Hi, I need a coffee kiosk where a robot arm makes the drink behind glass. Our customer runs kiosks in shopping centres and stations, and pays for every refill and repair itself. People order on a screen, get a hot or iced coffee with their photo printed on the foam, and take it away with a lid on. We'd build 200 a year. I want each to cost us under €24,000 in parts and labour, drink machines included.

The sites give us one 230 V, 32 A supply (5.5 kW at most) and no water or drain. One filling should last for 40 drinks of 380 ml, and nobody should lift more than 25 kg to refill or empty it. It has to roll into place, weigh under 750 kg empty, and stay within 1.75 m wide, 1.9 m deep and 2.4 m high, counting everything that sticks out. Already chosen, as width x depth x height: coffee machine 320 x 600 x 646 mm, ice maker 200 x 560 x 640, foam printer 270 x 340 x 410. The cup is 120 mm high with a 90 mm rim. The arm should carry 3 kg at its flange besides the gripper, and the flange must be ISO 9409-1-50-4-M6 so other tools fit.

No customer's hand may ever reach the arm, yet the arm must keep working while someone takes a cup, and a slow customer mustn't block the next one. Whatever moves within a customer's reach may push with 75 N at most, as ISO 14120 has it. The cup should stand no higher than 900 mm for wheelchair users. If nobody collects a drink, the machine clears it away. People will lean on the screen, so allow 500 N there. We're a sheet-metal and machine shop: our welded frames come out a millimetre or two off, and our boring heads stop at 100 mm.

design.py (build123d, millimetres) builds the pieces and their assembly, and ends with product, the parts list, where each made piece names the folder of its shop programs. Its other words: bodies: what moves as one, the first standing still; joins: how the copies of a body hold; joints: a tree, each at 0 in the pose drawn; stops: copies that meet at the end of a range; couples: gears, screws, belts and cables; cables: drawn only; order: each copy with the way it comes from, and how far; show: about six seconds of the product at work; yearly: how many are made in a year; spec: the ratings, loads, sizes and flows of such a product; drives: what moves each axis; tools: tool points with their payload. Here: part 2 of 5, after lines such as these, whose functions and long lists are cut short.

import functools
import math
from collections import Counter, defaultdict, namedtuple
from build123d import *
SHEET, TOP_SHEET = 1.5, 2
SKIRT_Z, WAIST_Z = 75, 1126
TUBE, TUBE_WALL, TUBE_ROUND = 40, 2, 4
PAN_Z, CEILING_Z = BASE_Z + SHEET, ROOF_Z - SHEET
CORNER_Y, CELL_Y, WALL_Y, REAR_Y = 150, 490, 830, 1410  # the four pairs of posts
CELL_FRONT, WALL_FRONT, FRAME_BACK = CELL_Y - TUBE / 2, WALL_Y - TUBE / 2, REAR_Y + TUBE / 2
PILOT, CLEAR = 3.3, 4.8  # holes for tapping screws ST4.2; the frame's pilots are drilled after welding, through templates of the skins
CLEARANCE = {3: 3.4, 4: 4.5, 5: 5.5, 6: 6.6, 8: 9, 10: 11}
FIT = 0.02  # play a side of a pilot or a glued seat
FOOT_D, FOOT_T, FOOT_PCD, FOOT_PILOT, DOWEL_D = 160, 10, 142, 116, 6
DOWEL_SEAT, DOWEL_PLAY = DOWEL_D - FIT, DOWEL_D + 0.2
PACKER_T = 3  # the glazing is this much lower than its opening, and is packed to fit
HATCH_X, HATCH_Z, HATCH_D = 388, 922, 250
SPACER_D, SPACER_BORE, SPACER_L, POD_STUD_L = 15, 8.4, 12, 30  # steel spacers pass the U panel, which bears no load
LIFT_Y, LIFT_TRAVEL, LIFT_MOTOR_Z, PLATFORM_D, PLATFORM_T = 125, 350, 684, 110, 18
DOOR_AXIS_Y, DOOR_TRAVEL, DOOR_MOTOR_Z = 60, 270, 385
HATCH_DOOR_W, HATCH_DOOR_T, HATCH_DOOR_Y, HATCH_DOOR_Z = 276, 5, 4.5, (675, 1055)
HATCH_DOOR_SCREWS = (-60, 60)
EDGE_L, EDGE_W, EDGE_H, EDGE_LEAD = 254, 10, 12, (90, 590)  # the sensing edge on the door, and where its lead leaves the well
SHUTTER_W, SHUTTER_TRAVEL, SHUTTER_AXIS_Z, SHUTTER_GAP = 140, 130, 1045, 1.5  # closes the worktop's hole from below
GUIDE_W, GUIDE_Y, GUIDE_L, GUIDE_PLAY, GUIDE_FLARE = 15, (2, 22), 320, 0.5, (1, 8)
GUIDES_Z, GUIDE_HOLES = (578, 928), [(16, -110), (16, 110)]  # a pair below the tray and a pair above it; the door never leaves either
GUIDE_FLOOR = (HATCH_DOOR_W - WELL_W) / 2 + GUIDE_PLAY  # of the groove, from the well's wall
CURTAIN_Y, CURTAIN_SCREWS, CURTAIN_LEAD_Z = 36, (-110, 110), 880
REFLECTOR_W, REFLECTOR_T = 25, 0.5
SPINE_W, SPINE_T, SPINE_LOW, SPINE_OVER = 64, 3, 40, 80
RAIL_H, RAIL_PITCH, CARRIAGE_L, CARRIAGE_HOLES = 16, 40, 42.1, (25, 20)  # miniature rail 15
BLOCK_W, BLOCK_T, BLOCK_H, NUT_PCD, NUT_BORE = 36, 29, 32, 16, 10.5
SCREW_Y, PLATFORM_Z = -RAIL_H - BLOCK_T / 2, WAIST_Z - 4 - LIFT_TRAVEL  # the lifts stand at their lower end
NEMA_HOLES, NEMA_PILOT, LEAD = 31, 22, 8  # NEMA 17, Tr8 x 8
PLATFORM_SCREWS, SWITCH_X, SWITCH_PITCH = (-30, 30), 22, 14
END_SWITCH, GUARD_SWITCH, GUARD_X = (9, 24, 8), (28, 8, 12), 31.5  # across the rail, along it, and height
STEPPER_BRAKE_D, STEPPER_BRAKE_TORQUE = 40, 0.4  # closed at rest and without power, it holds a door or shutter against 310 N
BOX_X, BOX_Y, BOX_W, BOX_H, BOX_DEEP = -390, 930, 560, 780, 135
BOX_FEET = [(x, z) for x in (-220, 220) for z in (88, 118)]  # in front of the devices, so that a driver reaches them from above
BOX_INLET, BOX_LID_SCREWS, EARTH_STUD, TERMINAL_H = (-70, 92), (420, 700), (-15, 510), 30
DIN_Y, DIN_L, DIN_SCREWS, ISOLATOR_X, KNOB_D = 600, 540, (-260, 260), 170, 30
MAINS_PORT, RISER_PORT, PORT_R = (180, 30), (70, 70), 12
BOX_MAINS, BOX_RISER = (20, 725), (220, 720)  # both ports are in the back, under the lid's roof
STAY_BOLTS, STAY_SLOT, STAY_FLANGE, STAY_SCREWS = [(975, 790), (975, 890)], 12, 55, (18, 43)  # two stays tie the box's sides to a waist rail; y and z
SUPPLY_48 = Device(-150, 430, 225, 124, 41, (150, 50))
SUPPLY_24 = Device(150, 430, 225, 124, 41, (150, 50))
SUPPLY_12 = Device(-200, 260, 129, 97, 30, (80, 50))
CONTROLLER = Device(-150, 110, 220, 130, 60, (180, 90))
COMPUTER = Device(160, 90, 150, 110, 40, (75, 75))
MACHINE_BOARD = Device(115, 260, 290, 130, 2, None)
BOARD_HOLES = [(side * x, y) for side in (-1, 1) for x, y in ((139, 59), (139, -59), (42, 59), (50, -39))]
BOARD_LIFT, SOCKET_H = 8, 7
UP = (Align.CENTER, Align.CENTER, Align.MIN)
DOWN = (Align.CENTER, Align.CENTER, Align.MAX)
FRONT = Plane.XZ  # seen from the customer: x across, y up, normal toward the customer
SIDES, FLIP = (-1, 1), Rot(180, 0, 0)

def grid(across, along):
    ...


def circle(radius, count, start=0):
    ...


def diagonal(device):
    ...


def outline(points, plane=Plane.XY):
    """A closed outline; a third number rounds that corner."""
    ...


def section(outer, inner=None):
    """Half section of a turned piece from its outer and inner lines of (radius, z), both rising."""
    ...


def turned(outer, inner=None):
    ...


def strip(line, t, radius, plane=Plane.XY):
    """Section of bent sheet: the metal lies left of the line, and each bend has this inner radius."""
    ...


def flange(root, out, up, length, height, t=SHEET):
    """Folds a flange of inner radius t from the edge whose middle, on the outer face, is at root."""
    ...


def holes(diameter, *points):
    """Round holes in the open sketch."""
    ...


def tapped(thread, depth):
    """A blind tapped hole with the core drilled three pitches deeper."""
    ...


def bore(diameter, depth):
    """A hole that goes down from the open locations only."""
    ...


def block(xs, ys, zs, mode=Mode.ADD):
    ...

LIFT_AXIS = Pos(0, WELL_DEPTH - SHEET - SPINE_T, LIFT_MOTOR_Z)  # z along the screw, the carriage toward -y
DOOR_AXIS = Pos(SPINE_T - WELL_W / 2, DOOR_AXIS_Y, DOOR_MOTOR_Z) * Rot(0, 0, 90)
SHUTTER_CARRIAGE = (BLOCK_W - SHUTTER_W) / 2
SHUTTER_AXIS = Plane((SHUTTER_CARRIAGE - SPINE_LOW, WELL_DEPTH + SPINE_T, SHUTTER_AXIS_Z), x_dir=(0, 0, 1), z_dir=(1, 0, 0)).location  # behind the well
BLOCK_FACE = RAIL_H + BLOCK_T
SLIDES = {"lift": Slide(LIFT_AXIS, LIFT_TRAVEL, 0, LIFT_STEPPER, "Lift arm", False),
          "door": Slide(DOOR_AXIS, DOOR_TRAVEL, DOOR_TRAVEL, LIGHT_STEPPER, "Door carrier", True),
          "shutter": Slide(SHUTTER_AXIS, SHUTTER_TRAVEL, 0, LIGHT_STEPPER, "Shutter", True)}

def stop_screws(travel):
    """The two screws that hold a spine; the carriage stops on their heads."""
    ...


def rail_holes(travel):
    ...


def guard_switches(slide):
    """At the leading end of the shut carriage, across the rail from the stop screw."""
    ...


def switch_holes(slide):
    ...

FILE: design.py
def spine(slide):  # carries rail, motor and the screw's far bush
    travel = slide.travel
    top, reach = travel + SPINE_OVER, SCREW_Y - 25
    with BuildPart() as part:
        extrude(strip([(reach, 0), (SPINE_T, 0), (SPINE_T, top), (SCREW_Y - 14, top)], SPINE_T, SPINE_T, Plane.YZ), SPINE_W / 2, both=True)
        for x, z in guard_switches(slide):  # an ear for the guard switch
            block((0, x + math.copysign(GUARD_SWITCH[0] / 2, x)), (0, SPINE_T), (z - 7, z + 7))
        with Locations((0, SCREW_Y, SPINE_T)):
            bore(NEMA_PILOT + 0.3, SPINE_T)
            with Locations(*grid(NEMA_HOLES, NEMA_HOLES)):
                bore(CLEARANCE[3], SPINE_T)
        with Locations((0, SCREW_Y, top)):
            bore(10, SPINE_T)
        with Locations(FRONT):
            with Locations(*[(0, z) for z in rail_holes(travel)], *switch_holes(slide)):
                bore(3, SPINE_T)
            with Locations(*stop_screws(travel)):
                bore(CLEARANCE[5], SPINE_T)
    return part.part


def make_lift_spine():
    return spine(SLIDES["lift"])


def make_door_spine():
    return spine(SLIDES["door"])


def make_shutter_spine():
    return spine(SLIDES["shutter"])


def make_nut_block():  # the nut sits under z = 0
    with BuildPart() as part:
        Box(BLOCK_W, BLOCK_T, BLOCK_H, align=UP)
        with Locations((0, 0, BLOCK_H)):
            bore(NUT_BORE, BLOCK_H)
        with Locations(FRONT), Locations((0, BLOCK_H / 2)), Locations(*grid(*CARRIAGE_HOLES)):
            Cylinder(CLEARANCE[3] / 2, BLOCK_T, mode=Mode.SUBTRACT)
        with Locations(Rot(180, 0, 0)), Locations(*circle(NUT_PCD / 2, 2, 90)):
            tapped(3, 8)
    return part.part


def make_lift_arm():
    back, carriage = LIFT_AXIS.position.Y - BLOCK_FACE, LIFT_MOTOR_Z + SPINE_LOW
    with BuildPart() as part:
        extrude(strip([(back, carriage - BLOCK_H / 2), (back, PLATFORM_Z), (LIFT_Y - 45, PLATFORM_Z)], SPINE_T, SPINE_T, Plane.YZ), BLOCK_W / 2, both=True)
        with Locations(FRONT.offset(SPINE_T - back)), Locations((0, carriage)), Locations(*grid(*CARRIAGE_HOLES)):
            bore(CLEARANCE[3], SPINE_T)
        with Locations(*[(0, LIFT_Y + y, PLATFORM_Z) for y in PLATFORM_SCREWS]):
            bore(3, SPINE_T)
    return part.part


def make_shutter():
    """A blade just under the worktop, which backs it against a hand's push."""
    back, top, half = SHUTTER_AXIS.position.Y + BLOCK_FACE + SPINE_T, WAIST_Z - SHUTTER_GAP, SHUTTER_W / 2
    front, rear, heel = LIFT_Y - half, LIFT_Y + half, BLOCK_W - half
    with BuildPart() as part:
        extrude(outline([(-half, front, 8), (half, front, 8), (half, rear, 8), (heel, rear + 40, 20), (heel, rear + 80), (-half, rear + 80)], Plane.XY.offset(top)), -SPINE_T)
        extrude(strip([(back, SHUTTER_AXIS_Z - BLOCK_W / 2), (back, top), (rear + 80, top)], SPINE_T, SPINE_T, Plane.YZ.offset(-half)), BLOCK_W)
        with Locations(FRONT.offset(SPINE_T - back)), Locations((SHUTTER_CARRIAGE, SHUTTER_AXIS_Z)), Locations(*grid(*CARRIAGE_HOLES[::-1])):
            bore(CLEARANCE[3], SPINE_T)
    return part.part


def platform_lines():
    r = PLATFORM_D / 2
    return [(r - 1, 0), (r, 1), (r, PLATFORM_T - 1), (r - 1, PLATFORM_T)], None


def make_platform():
    with BuildPart() as part:
        revolve(section(*platform_lines()), Axis.Z)
        with Locations(*[(0, y, PLATFORM_T) for y in PLATFORM_SCREWS]):
            bore(CLEARANCE[3], PLATFORM_T)
            bore(8, 5)
    return part.part


def make_door_carrier():
    x, y, z = DOOR_AXIS.position.X + BLOCK_FACE, HATCH_DOOR_Y + HATCH_DOOR_T, DOOR_MOTOR_Z + SPINE_LOW + DOOR_TRAVEL
    with BuildPart() as part:
        extrude(strip([(x, DOOR_AXIS_Y + 20), (x, y), (80, y)], SPINE_T, SPINE_T, Plane.XY.offset(z)), 18, both=True)
        with Locations(Plane.YZ.offset(x + SPINE_T)), Locations((DOOR_AXIS_Y, z)), Locations(*grid(*CARRIAGE_HOLES)):
            bore(CLEARANCE[3], SPINE_T)
        with Locations(FRONT.offset(-y)), Locations(*[(u, z) for u in HATCH_DOOR_SCREWS]):
            bore(3, SPINE_T)
    return part.part


def guide_walls():
    """The groove's front and rear wall, rising, each flared at both ends."""
    (flare, lead), half = GUIDE_FLARE, GUIDE_L / 2
    walls = ((-1, HATCH_DOOR_Y - GUIDE_PLAY), (1, HATCH_DOOR_Y + HATCH_DOOR_T + GUIDE_PLAY))
    return [[(y + way * flare, -half), (y, lead - half), (y, half - lead), (y + way * flare, half)] for way, y in walls]


def make_door_guide():  # the hatch door's edge runs in its groove; the well's wall is x = 0
    front, rear = guide_walls()
    with BuildPart() as part:
        block((-GUIDE_W, 0), GUIDE_Y, (-GUIDE_L / 2, GUIDE_L / 2))
        extrude(outline(front + rear[::-1], Plane.YZ.offset(GUIDE_FLOOR)), -GUIDE_W, mode=Mode.SUBTRACT)
        with Locations(Plane.YZ), Locations(*GUIDE_HOLES):
            bore(PILOT, GUIDE_W)
    return part.part


def make_hatch_door():
    low, high = HATCH_DOOR_Z
    with BuildPart() as part:
        with BuildSketch(), Locations((0, (low + high) / 2)):
            RectangleRounded(HATCH_DOOR_W, high - low, 3)
        extrude(amount=HATCH_DOOR_T)
        with Locations(*[(x, DOOR_MOTOR_Z + SPINE_LOW + DOOR_TRAVEL, HATCH_DOOR_T) for x in HATCH_DOOR_SCREWS]):
            bore(3.6, HATCH_DOOR_T)
    return part.part


# ---------------------------------------------------------------- electrical box
BOX = Plane((BOX_X, BOX_Y, PAN_Z), x_dir=(-1, 0, 0), z_dir=(0, 1, 0)).location
DEVICES = (SUPPLY_48, SUPPLY_24, SUPPLY_12, CONTROLLER, COMPUTER)
BOX_LIP, BOX_EAVES = 20, 25
LID_SCREWS = [(side * (BOX_W / 2 + 10), y) for side in SIDES for y in BOX_LID_SCREWS]  # they face the doors, above the tanks


def board_posts():
    return [(MACHINE_BOARD.x + x, MACHINE_BOARD.y + y) for x, y in BOARD_HOLES]


def make_box():
    """Back, floor and two sides with lips turned outward; the lid closes front and top."""
    w, low, face = BOX_W / 2 - 2 * SHEET, 2 * SHEET, BOX_DEEP - SHEET
    with BuildPart() as part:
        with BuildSketch():
            add(outline([(-w, low), (w, low), (w, BOX_H), (-w, BOX_H)]))
            holes(CLEARANCE[4], *[p for device in DEVICES for p in diagonal(device)])
            holes(4.2, *board_posts())
            holes(4, EARTH_STUD)
            holes(PILOT, *[(x, DIN_Y) for x in DIN_SCREWS])
            for middle, size in ((BOX_MAINS, MAINS_PORT), (BOX_RISER, RISER_PORT)):  # mains leads and low-voltage looms leave apart
                with Locations(middle):
                    RectangleRounded(*size, PORT_R, mode=Mode.SUBTRACT)
        extrude(amount=SHEET)
        flange((0, low, 0), (0, -1, 0), (0, 0, 1), 2 * w - 4, BOX_DEEP)
        for way in SIDES:
            wall = Plane((way * w, (low + 2 + BOX_H) / 2, 0), x_dir=(way, 0, 0), z_dir=(0, -way, 0))
            extrude(strip([(-1, 0), (2 * SHEET, 0), (2 * SHEET, face), (2 * SHEET + BOX_LIP, face)], SHEET, SHEET, wall), (BOX_H - low - 2) / 2, both=True)
        with Locations(FRONT):
            with Locations(*BOX_FEET):
                bore(CLEAR, SHEET)
            with Locations(BOX_INLET):
                bore(25.4, SHEET)
        with Locations((0, 0, BOX_DEEP)), Locations(*LID_SCREWS):
            bore(PILOT, SHEET)
        with Locations(Plane.YZ), Locations(*[(z - PAN_Z, y - BOX_Y) for y, z in STAY_BOLTS]):
            Cylinder(6.4 / 2, BOX_W, mode=Mode.SUBTRACT)  # clinch nuts M5
    return part.part


def make_box_stay():
    """A gusset from the box's side, under the lid's eaves, up to the rail; its slots take up the frame's tolerance."""
    (y, low), (_, high) = STAY_BOLTS
    front, neck, top = WALL_FRONT + 2, BOX_Y - BOX_EAVES - 8, WAIST_Z - TUBE
    with BuildPart() as part:
        with BuildSketch(Plane.YZ):
            add(outline([(front, top - 2 * SHEET), (neck, top - 2 * SHEET), (neck, high + 15, 10), (y + 20, high + 15, 5), (y + 20, low - 20, 5), (neck, low - 20, 20), (front, high, 20)]))
            with Locations(*STAY_BOLTS):
                SlotOverall(STAY_SLOT, CLEARANCE[5], rotation=90, mode=Mode.SUBTRACT)
        extrude(amount=SHEET)
        flange((0, (front + neck) / 2, top - 2 * SHEET), (0, 0, 1), (1, 0, 0), neck - front, STAY_FLANGE)
        with Locations(*[(x, WALL_Y, top) for x in STAY_SCREWS]):
            bore(CLEAR, SHEET)
    return part.part


def make_box_lid():
    """Front and roof in one; the roof overhangs at the back and both sides and ends in a drip edge."""
    roof = BOX_H + 2
    with BuildPart() as part:
        extrude(strip([(1, BOX_DEEP), (roof, BOX_DEEP), (roof, -BOX_EAVES), (roof - 12, -BOX_EAVES)], SHEET, SHEET, Plane.YZ), BOX_W / 2 + BOX_LIP, both=True)
        with BuildSketch(Plane.XY.offset(BOX_DEEP)):
            with Locations((0, 100), (0, 480)), GridLocations(130, 18, 3, 4):
                SlotOverall(100, 5)  # vents
            with Locations((ISOLATOR_X, DIN_Y)):
                Circle(KNOB_D / 2 + 2)
            with Locations(*LID_SCREWS):
                Circle(CLEAR / 2)
        extrude(amount=SHEET, mode=Mode.SUBTRACT)
    return part.part


def make_machine_board():
    with BuildPart() as part:
        with BuildSketch():
            Rectangle(MACHINE_BOARD.w, MACHINE_BOARD.d)
            holes(3.2, *BOARD_HOLES)
        extrude(amount=MACHINE_BOARD.h)
    return part.part


# ---------------------------------------------------------------- sizes of the arm
Reducer = namedtuple("Reducer", "size od ft pcd n screw body depth outz length bore shaft outd opcd on om ind ipcd rated peak grams")
Motor = namedtuple("Motor", "od stack length gap_d bore rim torque rpm grams")
Brake = namedtuple("Brake", "od pcd torque grams")


class Size:
    """One size of joint. z runs toward the output, from the seat of the reducer's flange; the cable comes from +x."""

    def __init__(self, gear, motor, brake):
        self.gear, self.motor, self.brake, self.name = gear, motor, brake, str(gear.size)
        self.room, self.barrel, self.can = gear.od + 1, gear.od + 7, gear.body + 4
        self.neck = self.barrel - 3
        self.spigot = self.neck - 8
        self.play = FIT if self.spigot <= BORED else 3 * FIT  # a side, of the flange in the next neck
        self.front, self.mouth, self.top = gear.outz - 5, gear.outz - 3, gear.outz + 8  # housing's end, next neck's end, flange's face
        self.radial = gear.outz + 3  # height of the neck screws
        self.input = gear.outz + 1 - gear.length  # end of the reducer's input shaft
        self.stack = self.input - 4 - motor.stack
        self.hub_screw = 20 if motor.stack <= 10 else 25
        self.hub = self.input + 4 - self.hub_screw  # rear of the rotor's seat
        self.wall = self.hub - 5  # inner face of the can's rear wall
        self.bearing = self.wall - BEARING_W + WAVE_H  # rear face of the rotor's bearing
        self.back = self.wall - CAN_WALL
        self.carried = brake.od > 50  # the brake covers the place of the standoffs, so the board stands on a plate behind it
        self.board = self.back - (BRAKE_H + BOARD_LIFT if self.carried else STANDOFF)
        self.shaft_end = self.board + CODE_GAP + TUBE_BEARING_W + LIP
        self.cross = self.front - 4 - self.neck / 2  # where the axis of the joint before crosses
        self.floor = self.barrel / 2 + gear.om + 0.5  # from the axis to the floor of the neck's socket
        self.rear = self.cross - self.neck / 2 - 5
        self.end = min(self.board - 29, self.rear - 14)  # outside of the cap or cover
        self.lead, self.lead_hole = (circle(motor.od / 2 - inset, 1, 35)[0] for inset in (3.2, 7))  # the motor's leads, and the hole that their plug passes


SEAT, LAND, CAN_WALL, STANDOFF, CAP_STUD, STOCK = -3, -12, 6, 20, 8, 1
STANDOFF_FLATS, CAP_STUD_FLATS = 4.5, 5.5  # a standoff's corners turn 0.4 clear of the elbow's brake
BORED = 100  # a wider socket is milled, not bored
NECK_SCREWS, CAST_WALL, COVER_WALL, LEAD_HOLE_D = 6, 3.5, 2.5, 12
BEARING_D, BEARING_OD, BEARING_W = 12, 21, 5  # 6801
WAVE_OD, WAVE_ID, WAVE_T, WAVE_H = 20.6, 17.8, 0.25, 1  # the wave washer behind it, as fitted; it is 1.8 high when free
TUBE_D, TUBE_BORE, TUBE_BREAK, TUBE_SEAT, TUBE_BEARING_W, BRAKE_H = 8, 7, 0.2, 8.1, 3.5, 14  # the tube's far end runs in an MR128
LIP, LIP_BORE, LIP_BREAK, TUBE_LEAD = 1, TUBE_BORE + 2 * TUBE_BREAK, 0.4, (0.1, 0.8)  # shaft and tube end on lips in the hubs and the flange, which set both air gaps
CODE_D, CODE_BORE, CODE_T, CODE_GAP, CODE_R = 30, 15, 2, 1.3, 11.24  # code discs: each runs 0.4 over its sensor, which lies at this radius
CODE_HUB_D, CODE_HUB_L = 18, 8
DRIVER_D, DRIVER_FLAT, DRIVER_T = 68, 29, 1.6
DRIVER_POSTS = [circle(26, 1, angle)[0] for angle in (75, 180, 285)]
# Sockets on the driver board. 48 V and ground share a keyed, latched JST VH plug for 10 A: its crimped contacts pass the tube, and then click into
# the housing. The keyed, latched 4 x 4 plug for CAN passes whole.
BUS_PITCH = 3.96
BUS_IN, BUS_OUT = [(16.4, -18.3), (16.4, -18.3 - BUS_PITCH), (19.5, -12.5)], [(-16.6, -23.3), (BUS_PITCH - 16.6, -23.3), (-6.6, -21.4)]
MOTOR_PLUG, BRAKE_PLUG = (16, 19.5), (19.5, -0.5)
MOTOR_SOCKET_H, MOTOR_PLUG_H, BRAKE_PLUG_H, BUS_PLUG_H = 8.5, 17.3, 8, (16.5, 16.5, 7.3)  # the plugs as mated
LARGE = Size(Reducer(25, 115, 9, 102, 12, 4, 90, 27.5, 21, 55.5, 29, 35, 76, 57, 12, 4, 42, 35.5, 87, 157, (1470, 430, 190)), Motor(85, 13, 24, 63, 51, 2.2, 1.4, 2500, (310, 115)), Brake(56, 50, 1.3, (195, 20)))
MEDIUM = Size(Reducer(17, 84, 7, 74, 12, 3, 64, 28.5, 20, 56.5, 19, 24, 54, 40, 12, 3, 32, 25.5, 31, 70, (680, 200, 100)), Motor(60, 10, 19, 43, 33, 1.8, 0.5, 3000, (140, 54)), Brake(46, 40, 0.6, (130, 13)))
SMALL = Size(Reducer(14, 74, 7, 64, 8, 3, 54, 26, 19, 52.5, 14, 18, 45, 34, 8, 3, 27, 20.5, 10, 36, (483, 142, 74)), Motor(50, 8, 16, 35, 26, 1.6, 0.25, 3000, (84, 33)), Brake(39, 33, 0.3, (80, 9)))
RATIO, SHOULDER_H = 100, 205
BASE_SOCKET_Z, BASE_SOCKET_D, BASE_SOCKET_PITCH, BASE_SOCKET_FACE, BASE_SOCKET_SEAT = -78, 16, 1.5, 25, LARGE.barrel / 2 - 1.5  # the arm's connector
BASE_FOOT = LARGE.top + LARGE.floor - SHOULDER_H  # the foot's underside, from the seat of the first reducer


class Link:
    """A long link, drawn about the joint at its root: a cast trough whose belly faces that joint, and a domed cover."""

    def __init__(self, length, root, tip, radii, depth, belly_round, dome, boss, headroom=0):
        self.length, self.root, self.tip, self.radii = length, root, tip, radii
        self.swell = root.neck / 2 + 2  # where this is more than the first radius, the root is a round boss
        self.belly, self.belly_round, self.dome_round = root.top + 6, belly_round, dome - 2
        self.rim = self.belly + depth
        self.crown, self.boss = self.rim + dome, self.rim + boss
        self.far = Pos(length, 0, self.crown + tip.end - headroom) * Rot(0, 180, 0)  # the joint at its tip; a round dome needs headroom for the plugs
        self.screws = [(95, 0), (length - 95, 0)]


UPPER_ARM = Link(300, LARGE, MEDIUM, (52, 47), 42, 22, 30, 0)
FOREARM = Link(280, MEDIUM, SMALL, (46, 42), 36, 34, 35, 10, 6)

TOOL_Z, TOOL_PCD, TOOL_PILOT, TOOL_REGISTER, TOOL_STEP = SMALL.top + 12, 50, 31.5, 63, 6  # ISO 9409-1-50-4-M6
HAND_D, HAND_FLOOR, HAND_H, HEAD_H, HAND_LID_T, HAND_PCD = SMALL.neck, 5, 36, 12, 2, 72
MODULE, PINION_TEETH, BACKLASH, JAW_TRAVEL = 1, 18, 0.1, 20
PITCH_R = MODULE * PINION_TEETH / 2
RACK_X, RACK_BACK, RACK_H, RACK_PLAY = (-30, 10), 20, 8, 0.1
RACK_Z = HAND_H + HEAD_H - RACK_H - RACK_PLAY
FINGER_Z, FINGER_Y, FINGER_T, TONGUE_X, FINGER_SCREWS = RACK_Z + RACK_H, -14, 8, (-8, 10), (-4, 6)
PINION_H = RACK_H - 0.5
FINGER_L, FINGER_X, CUP_Z, JAW_L, JAW_R = 160, (42, 52), 135, 50, 40
JAW_SCREWS = [(sum(FINGER_X) / 2, FINGER_Z + CUP_Z + z) for z in (-16, 16)]
SERVO_D, SERVO_H, SERVO_SCREWS, SERVO_SHAFT = 38, 25, [(-15, 0), (15, 0)], 5


# ---------------------------------------------------------------- the joint cartridge
def can_lines(s):
    r, seat, body, bearing = s.can / 2 - FIT, s.motor.od / 2 + FIT, s.gear.body / 2 + FIT, (BEARING_OD + FIT) / 2  # the outer ring slides
    outer = [(r - 0.6, s.back), (r, s.back + 0.6), (r, SEAT), (s.gear.od / 2, SEAT), (s.gear.od / 2, 0)]
    inner = [(9.5, s.back), (9.5, s.wall - BEARING_W), (bearing, s.wall - BEARING_W), (bearing, s.wall - 0.4), (bearing + 0.4, s.wall), (seat - 1, s.wall), (seat - 1, s.stack),
             (seat, s.stack), (seat, s.input + 1), (body, s.input + 4), (body, -0.6), (body + 0.6, 0)]
    return outer, inner


def motor_can(s):
    with BuildPart() as part:
        revolve(section(*can_lines(s)), Axis.Z)
        with PolarLocations(s.gear.pcd / 2, s.gear.n):
            bore(CLEARANCE[s.gear.screw], -SEAT)
        with Locations(Pos(0, 0, s.back) * Rot(180, 0, 0)):
            with PolarLocations(s.brake.pcd / 2, 3):
                bore(3, CAN_WALL)
            if not s.carried:
                with Locations(*DRIVER_POSTS):
                    tapped(3, CAN_WALL)
        with Locations((*s.lead_hole, s.wall)):
            bore(LEAD_HOLE_D, CAN_WALL)
    return part.part


def shaft_lines(s):
    r, seat, pilot, end = BEARING_D / 2, s.motor.bore / 2 - FIT, s.gear.ind / 2 + FIT, s.shaft_end
    collar = max(s.gear.ind + 4, s.motor.bore + 3) / 2
    outer = [(r - 0.3, end), (r, end + 0.3), (r, s.bearing + BEARING_W), (r + 1, s.bearing + BEARING_W), (r + 1, s.hub), (seat - 0.4, s.hub), (seat, s.hub + 0.4), (seat, s.input - 2), (collar, s.input - 2), (collar, s.input + 3)]
    inner = [(TUBE_D / 2 + 0.5, end), (TUBE_D / 2 + 0.5, s.input), (pilot, s.input), (pilot, s.input + 2.6), (pilot + 0.4, s.input + 3)]
    return outer, inner


SHAFT_FLAT = BEARING_D / 2 - 0.5


def rotor_shaft(s):
    with BuildPart() as part:
        revolve(section(*shaft_lines(s)), Axis.Z)
        with Locations((0, 0, s.input)), PolarLocations(s.gear.ipcd / 2, 3):
            bore(3.2, s.input - s.hub)
        block((SHAFT_FLAT, BEARING_D), (-BEARING_D, BEARING_D), (s.board, s.back - 1), Mode.SUBTRACT)  # drives the brake's hub
    return part.part


def flange_underside(s):
    z, skirt, pilot, relief = s.gear.outz, s.gear.body / 2 + 1, s.gear.outd / 2 + FIT, s.gear.shaft / 2 + 1
    return [(skirt, z - 6), (skirt, z - 0.7), (pilot, z - 0.7), (pilot, z), (relief, z), (relief, z + 1.5), (TUBE_SEAT / 2, z + 1.5)]


def tube_lip(z):
    """The lip that an end of the cable tube bottoms on, chamfered at z for the wires."""
    r = LIP_BORE / 2
    return [(r, z - LIP), (r, z - LIP_BREAK), (r + LIP_BREAK, z)]


def flange_lines(s):
    r, low = s.spigot / 2 - s.play, s.gear.outz - 6
    return [(r - 0.5, low), (r, low + 0.5), (r, s.top - 0.8), (r - 0.8, s.top)], [*flange_underside(s), (TUBE_SEAT / 2, s.top - LIP), *tube_lip(s.top)]


def round_the_neck(s, radius):
    """Places of the neck screws about the joint's axis, z outward."""
    return [Rot(0, 0, 360 * (k + 0.5) / NECK_SCREWS) * Pos(radius, 0, s.radial) * Rot(0, 90, 0) for k in range(NECK_SCREWS)]


def output_flange(s):
    with BuildPart() as part:
        revolve(section(*flange_lines(s)), Axis.Z)
        with Locations((0, 0, s.top)), PolarLocations(s.gear.opcd / 2, s.gear.on):
            bore(CLEARANCE[s.gear.om], s.top - s.gear.outz)
        with Locations(*round_the_neck(s, s.spigot / 2)):
            tapped(4, 9)
    return part.part


def tool_flange_lines():
    """A cup on the last output flange: the reducer's screws lie under its floor, clear of the centring recess."""
    s, r, step, heads = SMALL, TOOL_REGISTER / 2, TOOL_Z - TOOL_STEP, SMALL.gear.opcd / 2 + 3.5
    outer = [(s.neck / 2, s.mouth), (s.neck / 2, step - 0.3), (s.neck / 2 - 0.3, step), (r, step), (r, TOOL_Z - 0.5), (r - 0.5, TOOL_Z)]
    return outer, [*socket_line(s), (heads, s.top), (heads, s.top + 4), (TOOL_PILOT / 2, s.top + 4), (TOOL_PILOT / 2, TOOL_Z - 0.5), (TOOL_PILOT / 2 + 0.5, TOOL_Z)]


def make_tool_flange():
    with BuildPart() as part:
        revolve(section(*tool_flange_lines()), Axis.Z)
        add(machine_socket(SMALL, Pos()), mode=Mode.SUBTRACT)
        with Locations((0, 0, TOOL_Z)):
            with PolarLocations(TOOL_PCD / 2, 4, 45):
                bore(6, TOOL_Z - SMALL.top)
            with Locations((TOOL_PCD / 2, 0)):
                bore(DOWEL_SEAT, 8)
                bore(DOWEL_D - 0.2, 9)
    return part.part


def tube_end(s):
    return s.board - DRIVER_T - CODE_GAP - CODE_HUB_L + LIP


def tube_lines(s):
    """Its far end has a lead-in for bearing and hub; the bore's edges are broken to spare the wires."""
    r, b, low, high, (taper, lead) = TUBE_D / 2, TUBE_BORE / 2, tube_end(s), s.top - LIP, TUBE_LEAD
    return [(r - taper, low), (r, low + lead), (r, high)], [(b + TUBE_BREAK, low), (b, low + TUBE_BREAK), (b, high - TUBE_BREAK), (b + TUBE_BREAK, high)]

def cable_tube(s):
    return turned(*tube_lines(s))


def code_hub_line():
    """A code disc is glued on the spigot, against the shoulder."""
    spigot, r = CODE_BORE / 2 - FIT, CODE_HUB_D / 2
    return [(spigot - 0.3, 0), (spigot, 0.3), (spigot, CODE_T), (r, CODE_T), (r, CODE_HUB_L)]


def motor_hub_lines():
    """The tube's bearing lies against one side of its lip, and the rotor shaft's end against the other."""
    r, low, high = BEARING_D / 2 + FIT, TUBE_BEARING_W, TUBE_BEARING_W + LIP
    return code_hub_line(), [(r + 0.3, 0), (r, 0.3), (r, low), (5.5, low), (5, low + 0.5), (5, high), (r, high), (r, CODE_HUB_L - 0.3), (r + 0.3, CODE_HUB_L)]


def output_hub_lines():
    r = (TUBE_D - FIT) / 2
    return code_hub_line(), [(r + 0.3, 0), (r, 0.3), (r, CODE_HUB_L - LIP), *tube_lip(CODE_HUB_L)]


def make_motor_code_hub():
    return turned(*motor_hub_lines())


def make_output_code_hub():
    return turned(*output_hub_lines())


def make_board_carrier():
    with BuildPart() as part:
        with BuildSketch() as sketch:
            Circle(LARGE.brake.od / 2 + 1)
            with Locations(*DRIVER_POSTS):
                Circle(6.5)
            fillet([v for v in sketch.vertices() if abs(Vector(v).length - LARGE.brake.od / 2 - 1) < 0.01 and v.X < 20], 2)
            holes(24, (0, 0))
            holes(CLEARANCE[3], *circle(LARGE.brake.pcd / 2, 3))
            holes(4.2, *DRIVER_POSTS)  # clinch standoffs M3
        extrude(amount=SHEET)
    return part.part


def make_driver_board():
    with BuildPart() as part:
        with BuildSketch():
            Circle(DRIVER_D / 2)
            with Locations((DRIVER_FLAT + 10, 0)):
                Rectangle(20, DRIVER_D, mode=Mode.SUBTRACT)  # the cable passes here
            holes(TUBE_D + 2, (0, 0))
            holes(3.2, *DRIVER_POSTS)
        extrude(amount=DRIVER_T)
    return part.part


def make_can_25():
    return motor_can(LARGE)


def make_can_17():
    return motor_can(MEDIUM)


def make_can_14():
    return motor_can(SMALL)


def make_shaft_25():
    return rotor_shaft(LARGE)


def make_shaft_17():
    return rotor_shaft(MEDIUM)


def make_shaft_14():
    return rotor_shaft(SMALL)


def make_flange_25():
    return output_flange(LARGE)


def make_flange_17():
    return output_flange(MEDIUM)


def make_flange_14():
    return output_flange(SMALL)


def make_tube_25():
    return cable_tube(LARGE)


def make_tube_17():
    return cable_tube(MEDIUM)


def make_tube_14():
    return cable_tube(SMALL)


# ---------------------------------------------------------------- links
def seat_line(s, stock=0):
    """The bores that take a cartridge, rising from the land's rear."""
    land, room = s.can / 2 - stock, s.room / 2 - stock
    if stock:
        return [(land, LAND), (land, SEAT + stock), (room, SEAT + stock, stock), (room, s.front + stock)]
    return [(land, LAND), (land, SEAT - 0.5), (land + 0.5, SEAT), (room, SEAT), (room, s.front)]


def socket_line(s, stock=0):
    """The socket of a neck about the joint that it sits on, rising from its mouth to its floor."""
    r = s.spigot / 2 - stock
    return [(r, s.mouth - stock), (r, s.top - stock, stock)] if stock else [(r + 0.5, s.mouth), (r, s.mouth + 0.5), (r, s.top)]


def machine_seat(s, place):
    with BuildPart() as cutter:
        revolve(section([*seat_line(s), (s.barrel / 2 + 2, s.front), (s.barrel / 2 + 2, s.front + STOCK)]), Axis.Z)
        with Locations((0, 0, SEAT)), PolarLocations(s.gear.pcd / 2, s.gear.n):
            Cylinder(s.gear.screw / 2, SEAT - LAND, align=DOWN)
    return place * cutter.part


def machine_socket(s, place):
    with BuildPart() as cutter:
        revolve(section([(s.neck / 2 + 2, s.mouth - STOCK), (s.neck / 2 + 2, s.mouth), *socket_line(s)]), Axis.Z)
        with Locations(*round_the_neck(s, s.neck / 2)):
            add(turned([(CLEARANCE[4] / 2, -6), (CLEARANCE[4] / 2, CLEARANCE[4] / 2 - 4.5), (5.5, 1)]))  # countersunk for M4
    return place * cutter.part


def base_lines():
    s, foot, r = LARGE, BASE_FOOT, LARGE.barrel / 2
    outer = [(FOOT_PILOT / 2 - 0.8, foot - 7), (FOOT_PILOT / 2, foot - 6.2), (FOOT_PILOT / 2, foot), (FOOT_D / 2, foot), (FOOT_D / 2, foot + FOOT_T - 1), (FOOT_D / 2 - 1, foot + FOOT_T),
             (r + 2, foot + FOOT_T), (r, foot + FOOT_T + 2), (r, s.front - 0.5), (r - 0.5, s.front)]
    return outer, [(FOOT_PILOT / 2 - 3, foot - 7), (FOOT_PILOT / 2 - 3, LAND), *seat_line(s)]


BASE_SOCKET = Plane((0, -BASE_SOCKET_SEAT, BASE_SOCKET_Z), x_dir=(1, 0, 0), z_dir=(0, -1, 0)).location


def make_arm_base():  # it is tall enough to house the first joint's board
    with BuildPart() as part:
        revolve(section(*base_lines()), Axis.Z)
        with Locations((0, 0, SEAT)), PolarLocations(LARGE.gear.pcd / 2, LARGE.gear.n):
            bore(LARGE.gear.screw, SEAT - LAND)
        with Locations(BASE_SOCKET):
            Cylinder(BASE_SOCKET_FACE / 2, 3, align=UP, mode=Mode.SUBTRACT)
            bore(BASE_SOCKET_D, 8)
        with Locations((0, 0, BASE_FOOT + FOOT_T)):
            with PolarLocations(FOOT_PCD / 2, 4, 45):
                bore(CLEARANCE[8], FOOT_T)
            with Locations((FOOT_PCD / 2, 0)):
                bore(DOWEL_PLAY, FOOT_T)
    return part.part


def across(s):
    """From a joint's output to the joint in the housing that sits on it."""
    return Pos(0, 0, s.top + s.floor) * Rot(0, 90, 0) * Pos(0, 0, -s.cross)


@functools.cache
def housing_skin(s):
    """A barrel and a neck that flows into it."""
    with BuildPart() as part:
        with Locations((0, 0, s.rear)):
            Cylinder(s.barrel / 2, s.front + STOCK - s.rear, rotation=(0, 0, 180), align=UP)
        with Locations(Plane.YZ), Locations((0, s.cross)):
            Cylinder(s.neck / 2, s.floor + s.top - s.mouth + STOCK, rotation=(0, 0, 90), align=UP)
        fillet([e for e in part.edges() if e.geom_type not in (GeomType.LINE, GeomType.CIRCLE)], 3)
    return part.part


@functools.cache
def housing_cores(s):
    """The three hollows of a housing as cast: in front, behind and in the neck."""
    with BuildPart() as front:
        revolve(section(seat_line(s, STOCK)), Axis.Z)
    with BuildPart() as rear:
        revolve(section([(s.room / 2, s.rear), (s.room / 2, LAND, 1)]), Axis.Z)
    with BuildPart() as neck:
        with Locations(Plane.YZ), Locations((0, s.cross)):
            Cylinder(s.spigot / 2 - 2.5, s.floor + STOCK, align=UP)
        Cylinder(s.barrel / 2, 4 * s.barrel, rotation=(0, 0, 180), mode=Mode.SUBTRACT)
        fillet([e for e in neck.edges() if e.geom_type not in (GeomType.LINE, GeomType.CIRCLE)], 1)
        with Locations(Plane.YZ), Locations((0, s.cross - 4)):
            Cylinder(17, s.floor, align=UP)  # cable way
        Cylinder(s.room / 2, 4 * s.barrel, rotation=(0, 0, 180), mode=Mode.SUBTRACT)
        add(across(s).inverse() * revolve(section(socket_line(s, STOCK)), Axis.Z, mode=Mode.PRIVATE))
    return front.part, rear.part, neck.part


def housing(s):
    with BuildPart() as part:
        add(housing_skin(s))
        for cut in (*housing_cores(s), machine_seat(s, Pos()), machine_socket(s, across(s).inverse())):
            add(cut, mode=Mode.SUBTRACT)
    return part.part


def make_shoulder():
    return housing(LARGE)


def make_wrist():
    return housing(SMALL)


DRAFT, RIB_T, POST_FLOOR, CAP_RECESS, COVER_RECESS = 1, 1.2, 3, 6, 7.6
LEAN = math.tan(math.radians(DRAFT))


def screw_post(head, length):
    """A post from z = 0 up, and the recess for the screw's head that comes down in it."""
    recess = [(head / 2, POST_FLOOR), (head / 2 + LEAN * length, POST_FLOOR + length)]
    return turned([(head / 2 + 1.2, 0), (head / 2 + 1.2 + LEAN * length, length)]), turned(recess)


def pilot_rib(wall, height):
    """A rib inside a shell's rim at x = 0, z = 0; its tab goes into the casting, whose wall is this thick."""
    with BuildPart() as part:
        with BuildSketch(), Locations((-(wall + 4) / 2, 0)):
            Rectangle(wall + 2, RIB_T)
        extrude(amount=height, taper=-DRAFT)
        block((-wall - 3, -wall - 0.3), (-RIB_T / 2, RIB_T / 2), (-2.5, 0))
    return part.part


def cap_place(s):
    """A cap is drawn with its rim on z = 0 and its dome above."""
    return Pos(0, 0, s.rear) * FLIP


def cap_skin(s, inset=0):
    r, height = s.barrel / 2 - inset, s.rear - s.end - inset
    return turned([(r, 0), (r - LEAN * height, height, (8 if s is LARGE else 14) - inset)])


def cap_posts(s):
    return [Pos(x, y, s.rear - s.board + DRIVER_T + CAP_STUD) for x, y in DRIVER_POSTS]


def cap(s):
    post, recess = screw_post(CAP_RECESS, 40)
    skin, room, rib = cap_skin(s), cap_skin(s, COVER_WALL), pilot_rib((s.barrel - s.room) / 2 - 1, 40)
    with BuildPart() as part:
        add(skin)
        add(room, mode=Mode.SUBTRACT)
        with Locations(*cap_posts(s)):  # three posts stand on the studs that hold the board
            add(post)
        with PolarLocations(s.barrel / 2 - 1, 4, 45):
            add(rib)
        add(skin + Cylinder(s.barrel / 2, 25, align=DOWN, mode=Mode.PRIVATE), mode=Mode.INTERSECT)
        with Locations(*cap_posts(s)):
            add(recess, mode=Mode.SUBTRACT)
            Cylinder(CLEARANCE[3] / 2, POST_FLOOR, align=UP, mode=Mode.SUBTRACT)
    return part.part


def make_shoulder_cap():
    return cap(LARGE)


def make_wrist_cap():
    return cap(SMALL)


def link_outline(link, inset, z):
    """Two round ends joined by tangents; a wider boss at the root flows into them."""
    near, far = (r - inset for r in link.radii)
    sine = (near - far) / link.length
    cosine = math.sqrt(1 - sine**2)
    a, b = (near * sine, near * cosine), (link.length + far * sine, far * cosine)
    with BuildSketch(Plane.XY.offset(z)) as sketch:
        with BuildLine():
            ThreePointArc(a, (-near, 0), (a[0], -a[1]))
            Line((a[0], -a[1]), (b[0], -b[1]))
            ThreePointArc((b[0], -b[1]), (link.length + far, 0), b)
            Line(b, a)
        make_face()
        if link.swell > link.radii[0]:
            Circle(link.swell - inset)
            fillet([v for v in sketch.vertices() if 0 < v.X < link.swell and abs(v.Y) > 1], 60 + inset)
    return sketch.sketch


def rounded_shell(link, inset, z_open, z_closed, radius):
    """The link's outline from its open side to its closed, rounded one."""
    with BuildPart() as part:
        extrude(link_outline(link, inset, z_open), z_closed - z_open, dir=(0, 0, 1))
        fillet(part.faces().sort_by(Axis.Z)[-1 if z_closed > z_open else 0].edges(), radius - inset)
    return part.part


@functools.cache
def link_skin(link):
    with BuildPart() as part:
        add(rounded_shell(link, 0, link.rim, link.belly, link.belly_round))
        with Locations((0, 0, link.rim)):
            Cylinder(link.root.neck / 2, link.rim - link.root.mouth + STOCK, rotation=(0, 0, 180), align=DOWN)
        with Locations((link.length, 0, link.rim)):
            Cylinder(link.tip.barrel / 2, link.rim - link.far.position.Z + link.tip.front + STOCK, align=DOWN)
        for x, radius in ((0, link.root.neck / 2), (link.length, link.tip.barrel / 2)):  # both stubs blend into the belly
            marks = {edge: [edge @ t for t in (0, 0.5, 1)] for edge in part.edges()}
            fillet([edge for edge, points in marks.items() if all(abs(math.hypot(p.X - x, p.Y) - radius) < 0.01 and p.Z > link.belly - 0.01 for p in points)], 3)
    return part.part


@functools.cache
def link_cores(link):
    """The hollows of a trough as cast: its room, open at the rim, and the seat and socket, open the other way."""
    with BuildPart() as room:
        add(rounded_shell(link, CAST_WALL, link.rim, link.belly + CAST_WALL, link.belly_round))
        with Locations((0, 0, link.rim)):
            Cylinder(link.root.spigot / 2 - 2.5, link.rim - link.root.top + STOCK, rotation=(0, 0, 180), align=DOWN)
        add(Pos(link.length, 0) * turned([(link.tip.room / 2, link.far.position.Z - LAND, 1), (link.tip.room / 2, link.rim)]))
    return room.part, link.far * revolve(section(seat_line(link.tip, STOCK)), Axis.Z), revolve(section(socket_line(link.root, STOCK)), Axis.Z)


def link_bosses(link):
    """Bosses for the cover's screws, and the wells that the forearm's screws lie in."""
    radius, foot = 4.5 if link is UPPER_ARM else 8.5, link.belly + CAST_WALL
    boss = turned([(radius + 2, foot - 0.5), (radius + 2, foot), (radius, foot + 2), (radius, link.boss)])
    well = turned([(6, link.belly), (6, link.boss - POST_FLOOR, 0.5)])
    return [Pos(*p) * boss for p in link.screws], [Pos(*p) * well for p in link.screws if link is FOREARM]


def trough(link):
    skin, cores, (bosses, wells) = link_skin(link), link_cores(link), link_bosses(link)
    with BuildPart() as part:
        add(skin)
        for cut in (*cores, machine_seat(link.tip, link.far), machine_socket(link.root, Pos())):
            add(cut, mode=Mode.SUBTRACT)
        add(bosses)
        for well in wells:
            add(well, mode=Mode.SUBTRACT)
        with Locations(*cover_posts(link)):
            tapped(4, 9) if link is UPPER_ARM else bore(CLEAR, POST_FLOOR)
    return part.part


def make_upper_arm():
    return trough(UPPER_ARM)


def make_forearm():
    return trough(FOREARM)


def cover_skin(link, inset=0):
    return rounded_shell(link, inset, link.rim, link.crown - inset, link.dome_round)


def cover_posts(link):
    return [Pos(x, y, link.boss) for x, y in link.screws]


def cover(link):
    """The upper arm's cover is screwed from outside; the forearm's, which faces the customer, from the casting."""
    skin, room, rib, (near, far) = cover_skin(link), cover_skin(link, COVER_WALL), pilot_rib(CAST_WALL, 30), link.radii
    post, recess = screw_post(COVER_RECESS if link is UPPER_ARM else 5, 40)
    with BuildPart() as part:
        add(skin)
        add(room, mode=Mode.SUBTRACT)
        with Locations(*cover_posts(link)):  # posts and ribs
            add(post)
        with Locations(*[Pos(x, side * (near + (far - near) * x / link.length), link.rim) * Rot(0, 0, 90 * side) for x in (max(60, 2 * link.swell - 20), link.length - 60) for side in SIDES]):
            add(rib)
        add(skin + extrude(link_outline(link, 0, link.rim), 5, dir=(0, 0, -1), mode=Mode.PRIVATE), mode=Mode.INTERSECT)
        with Locations(*cover_posts(link)):
            if link is UPPER_ARM:
                add(recess, mode=Mode.SUBTRACT)
                Cylinder(CLEARANCE[4] / 2, POST_FLOOR, align=UP, mode=Mode.SUBTRACT)
            else:
                Cone(PILOT / 2, PILOT / 2 - 0.2, link.crown - link.boss - 2, align=UP, mode=Mode.SUBTRACT)
    return part.part


def make_upper_arm_cover():
    return cover(UPPER_ARM)


def make_forearm_cover():
    return cover(FOREARM)


# ---------------------------------------------------------------- gripper, drawn on the tool flange's face
HAND_ROOM = HAND_D / 2 - 6


def hand_lines():
    r, register, skirt = HAND_D / 2, TOOL_REGISTER / 2 + FIT, 0.2 - TOOL_STEP  # its skirt centres on the flange's register
    inner = [(register + 0.5, skirt), (register, skirt + 0.5), (register, 0), (6, 0), (6, HAND_FLOOR), (HAND_ROOM, HAND_FLOOR), (HAND_ROOM, HAND_H - 0.4), (HAND_ROOM + 0.4, HAND_H)]
    return [(r - 0.3, skirt), (r, skirt + 0.3), (r, HAND_H)], inner


def make_gripper_body():
    with BuildPart() as part:
        revolve(section(*hand_lines()), Axis.Z)
        with Locations((0, 0, HAND_FLOOR)):
            with PolarLocations(TOOL_PCD / 2, 4, 45):
                bore(CLEARANCE[6], HAND_FLOOR)
            with Locations((TOOL_PCD / 2, 0)):
                bore(DOWEL_PLAY, HAND_FLOOR)
        with Locations((0, 0, HAND_H)), PolarLocations(HAND_PCD / 2, 4):
            tapped(3, 8)
    return part.part


def head_lines():
    r, top = HAND_D / 2, HAND_H + HEAD_H
    return [(HAND_ROOM - 0.5, HAND_H - 2), (HAND_ROOM - FIT, HAND_H - 1.5), (HAND_ROOM - FIT, HAND_H), (r, HAND_H), (r, top)], [(4.5, HAND_H - 2), (4.5, top)]


SLOT_Y = (PITCH_R - MODULE - RACK_PLAY, RACK_BACK + RACK_PLAY)
PINION_POCKET = 2 * (PITCH_R + 2 * MODULE)


def make_gripper_head():
    with BuildPart() as part:
        revolve(section(*head_lines()), Axis.Z)
        for side in SIDES:
            block((-HAND_D, HAND_D), [side * y for y in SLOT_Y], (RACK_Z, HAND_H + HEAD_H), Mode.SUBTRACT)
        with Locations((0, 0, HAND_H + HEAD_H)):
            bore(PINION_POCKET, RACK_H + RACK_PLAY)
            with PolarLocations(HAND_PCD / 2, 4):
                bore(CLEARANCE[3], HEAD_H)
            with Locations(*SERVO_SCREWS):
                bore(CLEARANCE[3], HEAD_H + 2)
                bore(6, 6)
    return part.part


def make_gripper_lid():
    with BuildPart() as part:
        with BuildSketch():
            Circle(HAND_D / 2)
            holes(3.2, *circle(HAND_PCD / 2, 4))
            with Locations(*[(side * (sum(TONGUE_X) + JAW_TRAVEL) / 2, side * FINGER_Y) for side in SIDES]):
                Rectangle(TONGUE_X[1] - TONGUE_X[0] + JAW_TRAVEL, FINGER_T + 0.6, mode=Mode.SUBTRACT)  # its ends stop the fingers
        extrude(amount=HAND_LID_T)
    return part.part


def make_pinion():
    pressure = math.radians(20)
    base, root, tip = PITCH_R * math.cos(pressure), PITCH_R - 1.25 * MODULE, PITCH_R + MODULE

    def half_angle(r):
        roll = math.acos(min(base / r, 1))
        return (math.pi * MODULE / 2 - BACKLASH) / (2 * PITCH_R) + math.tan(pressure) - pressure - math.tan(roll) + roll

    def flank(side):
        return [(r * math.cos(half_angle(r)), side * r * math.sin(half_angle(r))) for r in (base + (tip - base) * k / 4 for k in range(5))]

    with BuildSketch() as tooth:
        with BuildLine():
            left, right = flank(1), flank(-1)
            Spline(left)
            Spline(right)
            Line(left[-1], right[-1])
            Polyline(left[0], (root - 0.3, left[0][1]), (root - 0.3, right[0][1]), right[0])
        make_face()
    with BuildPart() as part:
        with BuildSketch():
            Circle(root)
            with PolarLocations(0, PINION_TEETH):
                add(tooth.sketch)
            Rectangle(SERVO_SHAFT + 2 * FIT, SERVO_SHAFT + 2 * FIT, mode=Mode.SUBTRACT)
        extrude(amount=PINION_H)
    return part.part


def make_rack():
    pitch, slope = math.pi * MODULE, math.tan(math.radians(20))
    half = pitch / 4 + BACKLASH / 2
    with BuildPart() as part:
        block(RACK_X, (-RACK_BACK, MODULE - PITCH_R), (RACK_Z, FINGER_Z))
        with BuildSketch(Plane.XY.offset(RACK_Z)), Locations(*[((k + 0.5) * pitch, -PITCH_R) for k in range(-9, 3)]):
            add(outline([(side * (half + slope * y), y) for side, y in ((1, MODULE), (-1, MODULE), (-1, -1.25 * MODULE), (1, -1.25 * MODULE))]))
        extrude(amount=RACK_H, mode=Mode.SUBTRACT)
        with Locations(*[(x, FINGER_Y, FINGER_Z) for x in FINGER_SCREWS]):
            bore(3, RACK_H)
    return part.part


FINGER_FOOT = 11


def make_finger():
    (heel, toe), (inner, outer) = TONGUE_X, FINGER_X
    points = [(heel, 0), (toe, 0), (toe, 3), (23, 3, 3), (outer, 95, 30), (outer, FINGER_L, 3), (inner, FINGER_L, 3), (inner, 97, 30), (12, FINGER_FOOT, 2), (heel, FINGER_FOOT)]
    with BuildPart() as part:
        extrude(outline([(x, FINGER_Z + z, *r) for x, z, *r in points], FRONT.offset(-FINGER_Y)), FINGER_T / 2, both=True)
        with Locations(*[(x, FINGER_Y, FINGER_Z + FINGER_FOOT) for x in FINGER_SCREWS]):
            bore(CLEARANCE[3], FINGER_FOOT)
        with Locations(FRONT.offset(FINGER_T / 2 - FINGER_Y)), Locations(*JAW_SCREWS):
            bore(CLEARANCE[3], FINGER_T)
    return part.part


JAW_T, JAW_X, JAW_CENTRE = -2 * FINGER_Y - FINGER_T, 28, -3
LINING_T = 1.5


def jaw_outline():  # holds a cup of 74 to 90 across
    with BuildSketch() as sketch, Locations((0, FINGER_Z + CUP_Z)):
        with Locations(((JAW_X + FINGER_X[1]) / 2, 0)):
            RectangleRounded(FINGER_X[1] - JAW_X, JAW_L, 2)
        with Locations((JAW_CENTRE, 0)):
            Circle(JAW_R + LINING_T, mode=Mode.SUBTRACT)
    return sketch.sketch


def make_jaw():
    with BuildPart() as part:
        extrude(FRONT * jaw_outline(), JAW_T / 2, both=True)
        with Locations(FRONT.offset(JAW_T / 2)), Locations(*JAW_SCREWS):
            tapped(3, 10)
    return part.part


# ---------------------------------------------------------------- bought parts
def ring(outer_d, inner_d, low, high, edge=0.0):
    r, b = outer_d / 2, inner_d / 2
    if edge:
        return turned([(r - edge, low), (r, low + edge), (r, high - edge), (r - edge, high)], [(b + edge, low), (b, low + edge), (b, high - edge), (b + edge, high)])
    return turned([(r, low), (r, high)], [(b, low), (b, high)])


def hexagon(flats, low, high, mode=Mode.ADD):
    with BuildSketch(Plane.XY.offset(low)) as sketch:
        RegularPolygon(flats / 2, 6, major_radius=False, rotation=30)
    extrude(sketch.sketch, high - low, mode=mode)


def shank(d, length):
    return [(0.38 * d, -length), (d / 2, 0.12 * d - length)]


def socket_screw(d, length):
    r = {3: 2.75, 4: 3.5, 5: 4.25, 6: 5, 8: 6.5, 10: 8}[d]
    with BuildPart() as part:
        revolve(section([*shank(d, length), (d / 2, 0), (r, 0), (r, 0.9 * d), (r - 0.1 * d, d)]), Axis.Z)
        hexagon(0.8 * d, 0.45 * d, d, Mode.SUBTRACT)
    return part.part


def button_screw(d, length):
    with BuildPart() as part:
        revolve(section([*shank(d, length), (d / 2, 0), (0.95 * d, 0), (0.95 * d, 0.08 * d), (0.86 * d, 0.22 * d), (0.39 * d, 0.55 * d)]), Axis.Z)
        hexagon(0.62 * d, 0.2 * d, 0.55 * d, Mode.SUBTRACT)
    return part.part


def sunk_screw(d, length):
    with BuildPart() as part:
        revolve(section([*shank(d, length), (d / 2, -0.62 * d), (1.12 * d, 0)]), Axis.Z)
        hexagon(0.62 * d, -0.44 * d, 0, Mode.SUBTRACT)
    return part.part


def tapping_screw(d, length):
    with BuildPart() as part:
        revolve(section([(0.1 * d, -length), (d / 2, 0.8 * d - length), (d / 2, 0), (0.95 * d, 0), (0.95 * d, 0.48 * d), (0.62 * d, 0.83 * d)]), Axis.Z)
        with Locations((0, 0, 0.83 * d)), PolarLocations(0, 2, 0, 180):
            Box(d, 0.2 * d, 0.4 * d, align=DOWN, mode=Mode.SUBTRACT)
    return part.part


def make_earthing_screw():
    with BuildPart() as part:
        add(tapping_screw(4.2, 9.5))
        with PolarLocations(3.4, 12):  # the teeth under its head bite through the coating
            Box(1.6, 0.6, 0.3, align=UP, mode=Mode.SUBTRACT)
    return part.part


def hexagon_bolt(d, length):
    with BuildPart() as part:
        revolve(section([*shank(d, length), (d / 2, 0)]), Axis.Z)
        hexagon(13, 0, 5.3)
    return part.part


def nut(d, flats, height):
    with BuildPart() as part:
        hexagon(flats, 0, height)
        Hole(d / 2)
    return part.part


def make_stud():
    return turned([(2, 0), (2, 9.5), (1.55, 10)])


def make_weld_stud():
    return turned([(3.75, 0), (3.75, 1), (2.7, 1), (2.7, 2), (3, 2), (3, POD_STUD_L - 0.6), (2.4, POD_STUD_L)])


def make_clinch_nut():
    return turned([(3.2, -0.9), (3.2, 0), (4.35, 0), (4.35, 2)], [(2.5, -0.9), (2.5, 2)])


def make_dowel():
    return turned([(2.6, 0), (3, 0.7), (3, 11.3), (2.6, 12)])


def standoff(length, flats):
    with BuildPart() as part:
        hexagon(flats, 0, length)
        Cylinder(1.5, 5, align=DOWN)
        with Locations((0, 0, length)):
            bore(3, 6)
    return part.part


def reducer_housing(g):
    r = g.body / 2
    with BuildPart() as part:
        outer = [(r - 0.8, -g.depth), (r, 0.8 - g.depth), (r, 0), (g.od / 2 - 0.3, 0), (g.od / 2, 0.3), (g.od / 2, g.ft), (r, g.ft), (r, g.outz - 1.8), (r - 0.8, g.outz - 1)]
        revolve(section(outer, [(g.shaft / 2 + 0.45, -g.depth), (g.shaft / 2 + 0.45, 2), (g.outd / 2 + 0.45, 2), (g.outd / 2 + 0.45, g.outz - 1)]), Axis.Z)
        with Locations((0, 0, g.ft)), PolarLocations(g.pcd / 2, g.n):
            bore(g.screw + 0.5, g.ft)
    return part.part


def reducer_output(g):
    with BuildPart() as part:
        add(ring(g.outd, g.shaft + 0.9, 2.3, g.outz, 0.4))
        with Locations((0, 0, g.outz)), PolarLocations(g.opcd / 2, g.on):
            bore(g.om, 1.5 * g.om)
    return part.part


def reducer_input(s):
    g = s.gear
    with BuildPart() as part:
        outer = [(g.ind / 2 - 0.4, s.input), (g.ind / 2, s.input + 0.4), (g.ind / 2, -g.depth - 0.4), (g.shaft / 2, -g.depth - 0.4), (g.shaft / 2, g.outz + 1)]
        revolve(section(outer, [(g.bore / 2, s.input), (g.bore / 2, g.outz + 1)]), Axis.Z)
        with Locations((0, 0, s.input + 4.5)), PolarLocations(g.ipcd / 2, 6):
            bore(3, 4.5)
    return part.part


def stator(m):
    r, bore_r, tall = m.od / 2, m.gap_d / 2, (m.length - m.stack) / 2
    with BuildPart() as part:
        add(ring(m.od, m.gap_d, 0, m.stack, 0.3))
        add(ring(2 * (r - m.rim), 2 * (bore_r + 1.3), -tall, m.stack + tall, 1))  # windings
        with Locations((0, 0, m.stack / 2)), PolarLocations(bore_r, 18):
            Box(2, 1.2, m.stack, mode=Mode.SUBTRACT)
    return part.part


def rotor(m):
    with BuildPart() as part:
        add(ring(m.gap_d - 1.2, m.bore, -2, m.stack + 2, 0.3))
        with Locations((0, 0, m.stack / 2)), PolarLocations(m.gap_d / 2 - 0.6, 20):
            Box(3, 0.5, m.stack + 4, mode=Mode.SUBTRACT)  # between the magnets
    return part.part


def brake_body(b):
    with BuildPart() as part:
        revolve(section([(b.od / 2, 0), (b.od / 2, BRAKE_H)], [(11, 0), (11, 1.9), (b.pcd / 2 - 2.5, 1.9), (b.pcd / 2 - 2.5, 4.1), (11, 4.1), (11, BRAKE_H)]), Axis.Z)
        with PolarLocations(b.pcd / 2, 3):
            Hole(1.6)
    return part.part


def brake_disc(b):
    with BuildPart() as part:
        revolve(section([(b.pcd / 2 - 3, 2), (b.pcd / 2 - 3, 4), (9, 4), (9, 10)], [(BEARING_D / 2 + FIT, 2), (BEARING_D / 2 + FIT, 10)]), Axis.Z)
        block((SHAFT_FLAT + FIT, 7), (-4, 4), (2, 10))
    return part.part


def make_code_disc():
    """Its two magnetic tracks face down on z = 0; the steel behind them shields them."""
    return ring(CODE_D, CODE_BORE, 0, CODE_T, 0.2)


def make_wave_washer():
    wave = (WAVE_H - WAVE_T) / 2
    edges = [Edge.make_spline([(x, y, wave + wave * math.cos(math.radians(30 * k))) for k, (x, y) in enumerate(circle(d / 2, 36))], periodic=True) for d in (WAVE_ID, WAVE_OD)]
    with BuildPart() as part:
        extrude(Face.make_surface_from_curves(*edges), WAVE_T, dir=(0, 0, 1))
    return part.part


def ball_track(play):
    with BuildPart() as part, Locations((0, 0, BEARING_W / 2)):
        Torus((BEARING_D + BEARING_OD) / 4, 1.2 + play)
    return part.part


def make_bearing_inner():
    with BuildPart() as part:
        add(ring(14.9, BEARING_D, 0, BEARING_W, 0.3))
        add(ball_track(0.02), mode=Mode.SUBTRACT)
    return part.part


def make_bearing_outer():  # its balls are drawn with it, as one ring
    with BuildPart() as part:
        add(ring(BEARING_OD, 15, 0, BEARING_W, 0.3))
        add(ball_track(0))
    return part.part


def lip_seal(s):
    """It is stretched onto the output flange."""
    return ring(s.barrel - 2, s.spigot - 1.4, s.front, s.mouth)


def make_arm_socket():
    with BuildPart() as part:
        revolve(section([(BASE_SOCKET_D / 2, -8), (BASE_SOCKET_D / 2, 3), (6, 3), (6, 14)]), Axis.Z)
        hexagon(19, 0, 3)
    return part.part


def make_arm_plug():
    return turned([(10, 4), (10, 20), (9, 20), (9, 48), (6, 56)], [(6.05, 4), (6.05, 14), (0, 14), (0, 56)])


def make_servo():
    with BuildPart() as part:
        revolve(section([(SERVO_D / 2 - 1, -SERVO_H), (SERVO_D / 2, 1 - SERVO_H), (SERVO_D / 2, 0)]), Axis.Z)
        bore(8.2, 6)
        with Locations(*SERVO_SCREWS):
            bore(3, 5)
    return part.part


def make_servo_shaft():
    with BuildPart() as part:
        revolve(section([(4, -5.9), (4, RACK_Z + 0.3 - HAND_H + 2)]), Axis.Z)
        Box(SERVO_SHAFT, SERVO_SHAFT, FINGER_Z - 0.4 - HAND_H + 2, align=UP)
    return part.part


def rail_section(play):
    w, waist, h = 7.5 + play, 6.3 + play, 10
    half = [(w, 0), (w, -4.5), (waist, -5.8), (waist, -6.8), (w, -8), (w, -h - play)]
    return outline([*half, *[(-x, y) for x, y in half[::-1]]])


def rail(travel):
    with BuildPart() as part:
        extrude(Pos(0, 0, SPINE_LOW - 25) * rail_section(0), travel + 50)
        with Locations(FRONT.offset(10)), Locations(*[(0, z) for z in rail_holes(travel)]):
            CounterBoreHole(1.75, 3, 4.5)
    return part.part


def make_carriage():
    with BuildPart() as part:
        block((-16, 16), (-RAIL_H, -4), (-CARRIAGE_L / 2, CARRIAGE_L / 2))
        extrude(rail_section(0.05), CARRIAGE_L, both=True, mode=Mode.SUBTRACT)
        with Locations(FRONT.offset(RAIL_H)), Locations(*grid(*CARRIAGE_HOLES)):
            bore(3, 4)
    return part.part


def stepper(motor):
    with BuildPart() as part:
        Box(42.3, 42.3, motor.length, align=DOWN)
        chamfer(part.edges().filter_by(Axis.Z), 4.5)
        Cylinder(NEMA_PILOT / 2, 2, align=UP)
        if motor.brake:
            Cylinder(STEPPER_BRAKE_D / 2, motor.length + motor.brake, align=DOWN)
        with Locations((0, 0, 2)):
            bore(8.2, 9)
        with Locations(*grid(NEMA_HOLES, NEMA_HOLES)):
            bore(3, 4.5)
    return part.part


def lead_screw(travel):
    return turned([(4, -6.8), (4, travel + SPINE_OVER + 2.2), (3.2, travel + SPINE_OVER + 3)])


def make_lead_nut():
    with BuildPart() as part:
        revolve(section([(5.1, -5), (5.1, -3.5), (11, -3.5), (11, 0), (5.1, 0), (5.1, 10)], [(4.05, -5), (4.05, 10)]), Axis.Z)
        with PolarLocations(NUT_PCD / 2, 4):
            bore(3.5, 3.5)
    return part.part


def edge_grommet(w, d):
    """Lines a port in the box's back, whose outer face is z = 0."""
    with BuildPart() as part:
        for more, low, high in ((2, 0, 1.5), (0, -SHEET, 0), (0.8, -SHEET - 1.5, -SHEET)):
            with BuildSketch(Plane.XY.offset(low)):
                RectangleRounded(w + 2 * more, d + 2 * more, PORT_R + more)
                RectangleRounded(w - 3, d - 3, PORT_R - 1.5, mode=Mode.SUBTRACT)
            extrude(amount=high - low)
    return part.part


def make_isolator():
    with BuildPart() as part:
        add(din_device(36))
        with Locations((0, 0, 40)):
            Cylinder(KNOB_D / 2, BOX_DEEP - 36, align=UP)  # its knob stands through the lid
        block((-4, 4), (-14, 14), (BOX_DEEP, BOX_DEEP + 20))
    return part.part


def make_light_curtain():
    return sensor(14, HATCH_D, screws=CURTAIN_SCREWS)


def make_curtain_reflector():  # returns the light curtain's beams from the opposite wall of the well
    with BuildPart() as part:
        with BuildSketch():
            Rectangle(REFLECTOR_W, HATCH_D)
        extrude(amount=REFLECTOR_T)
    return part.part


def make_sensing_edge():
    """A soft hollow profile that sits on the door's top and switches when it is pressed."""
    with BuildPart() as part:
        with BuildSketch(Plane.YZ):
            add(outline([(-EDGE_W / 2, 0), (EDGE_W / 2, 0), (EDGE_W / 2, EDGE_H, 4.5), (-EDGE_W / 2, EDGE_H, 4.5)]))
            holes(EDGE_W - 3, (0, EDGE_H - EDGE_W / 2))
        extrude(amount=EDGE_L / 2, both=True)
    return part.part


def make_packer():
    with BuildPart() as part:
        with BuildSketch():
            with Locations((0, -7)):
                Rectangle(50, 24)
            with Locations((0, 5)):
                SlotOverall(16, 6, rotation=90, mode=Mode.SUBTRACT)
        extrude(amount=PACKER_T)
    return part.part


def buffer(d, height):
    return turned([(d / 2, 0), (d / 2 - 1, height)])


def make_jaw_lining():
    with BuildPart() as part:
        with BuildSketch(FRONT), Locations((JAW_CENTRE, FINGER_Z + CUP_Z)):
            Circle(JAW_R + LINING_T)
            Circle(JAW_R, mode=Mode.SUBTRACT)
            Rectangle(2 * JAW_R, JAW_L - 4, align=(Align.MIN, Align.CENTER), mode=Mode.INTERSECT)
        extrude(amount=JAW_T / 2, both=True)
    return part.part
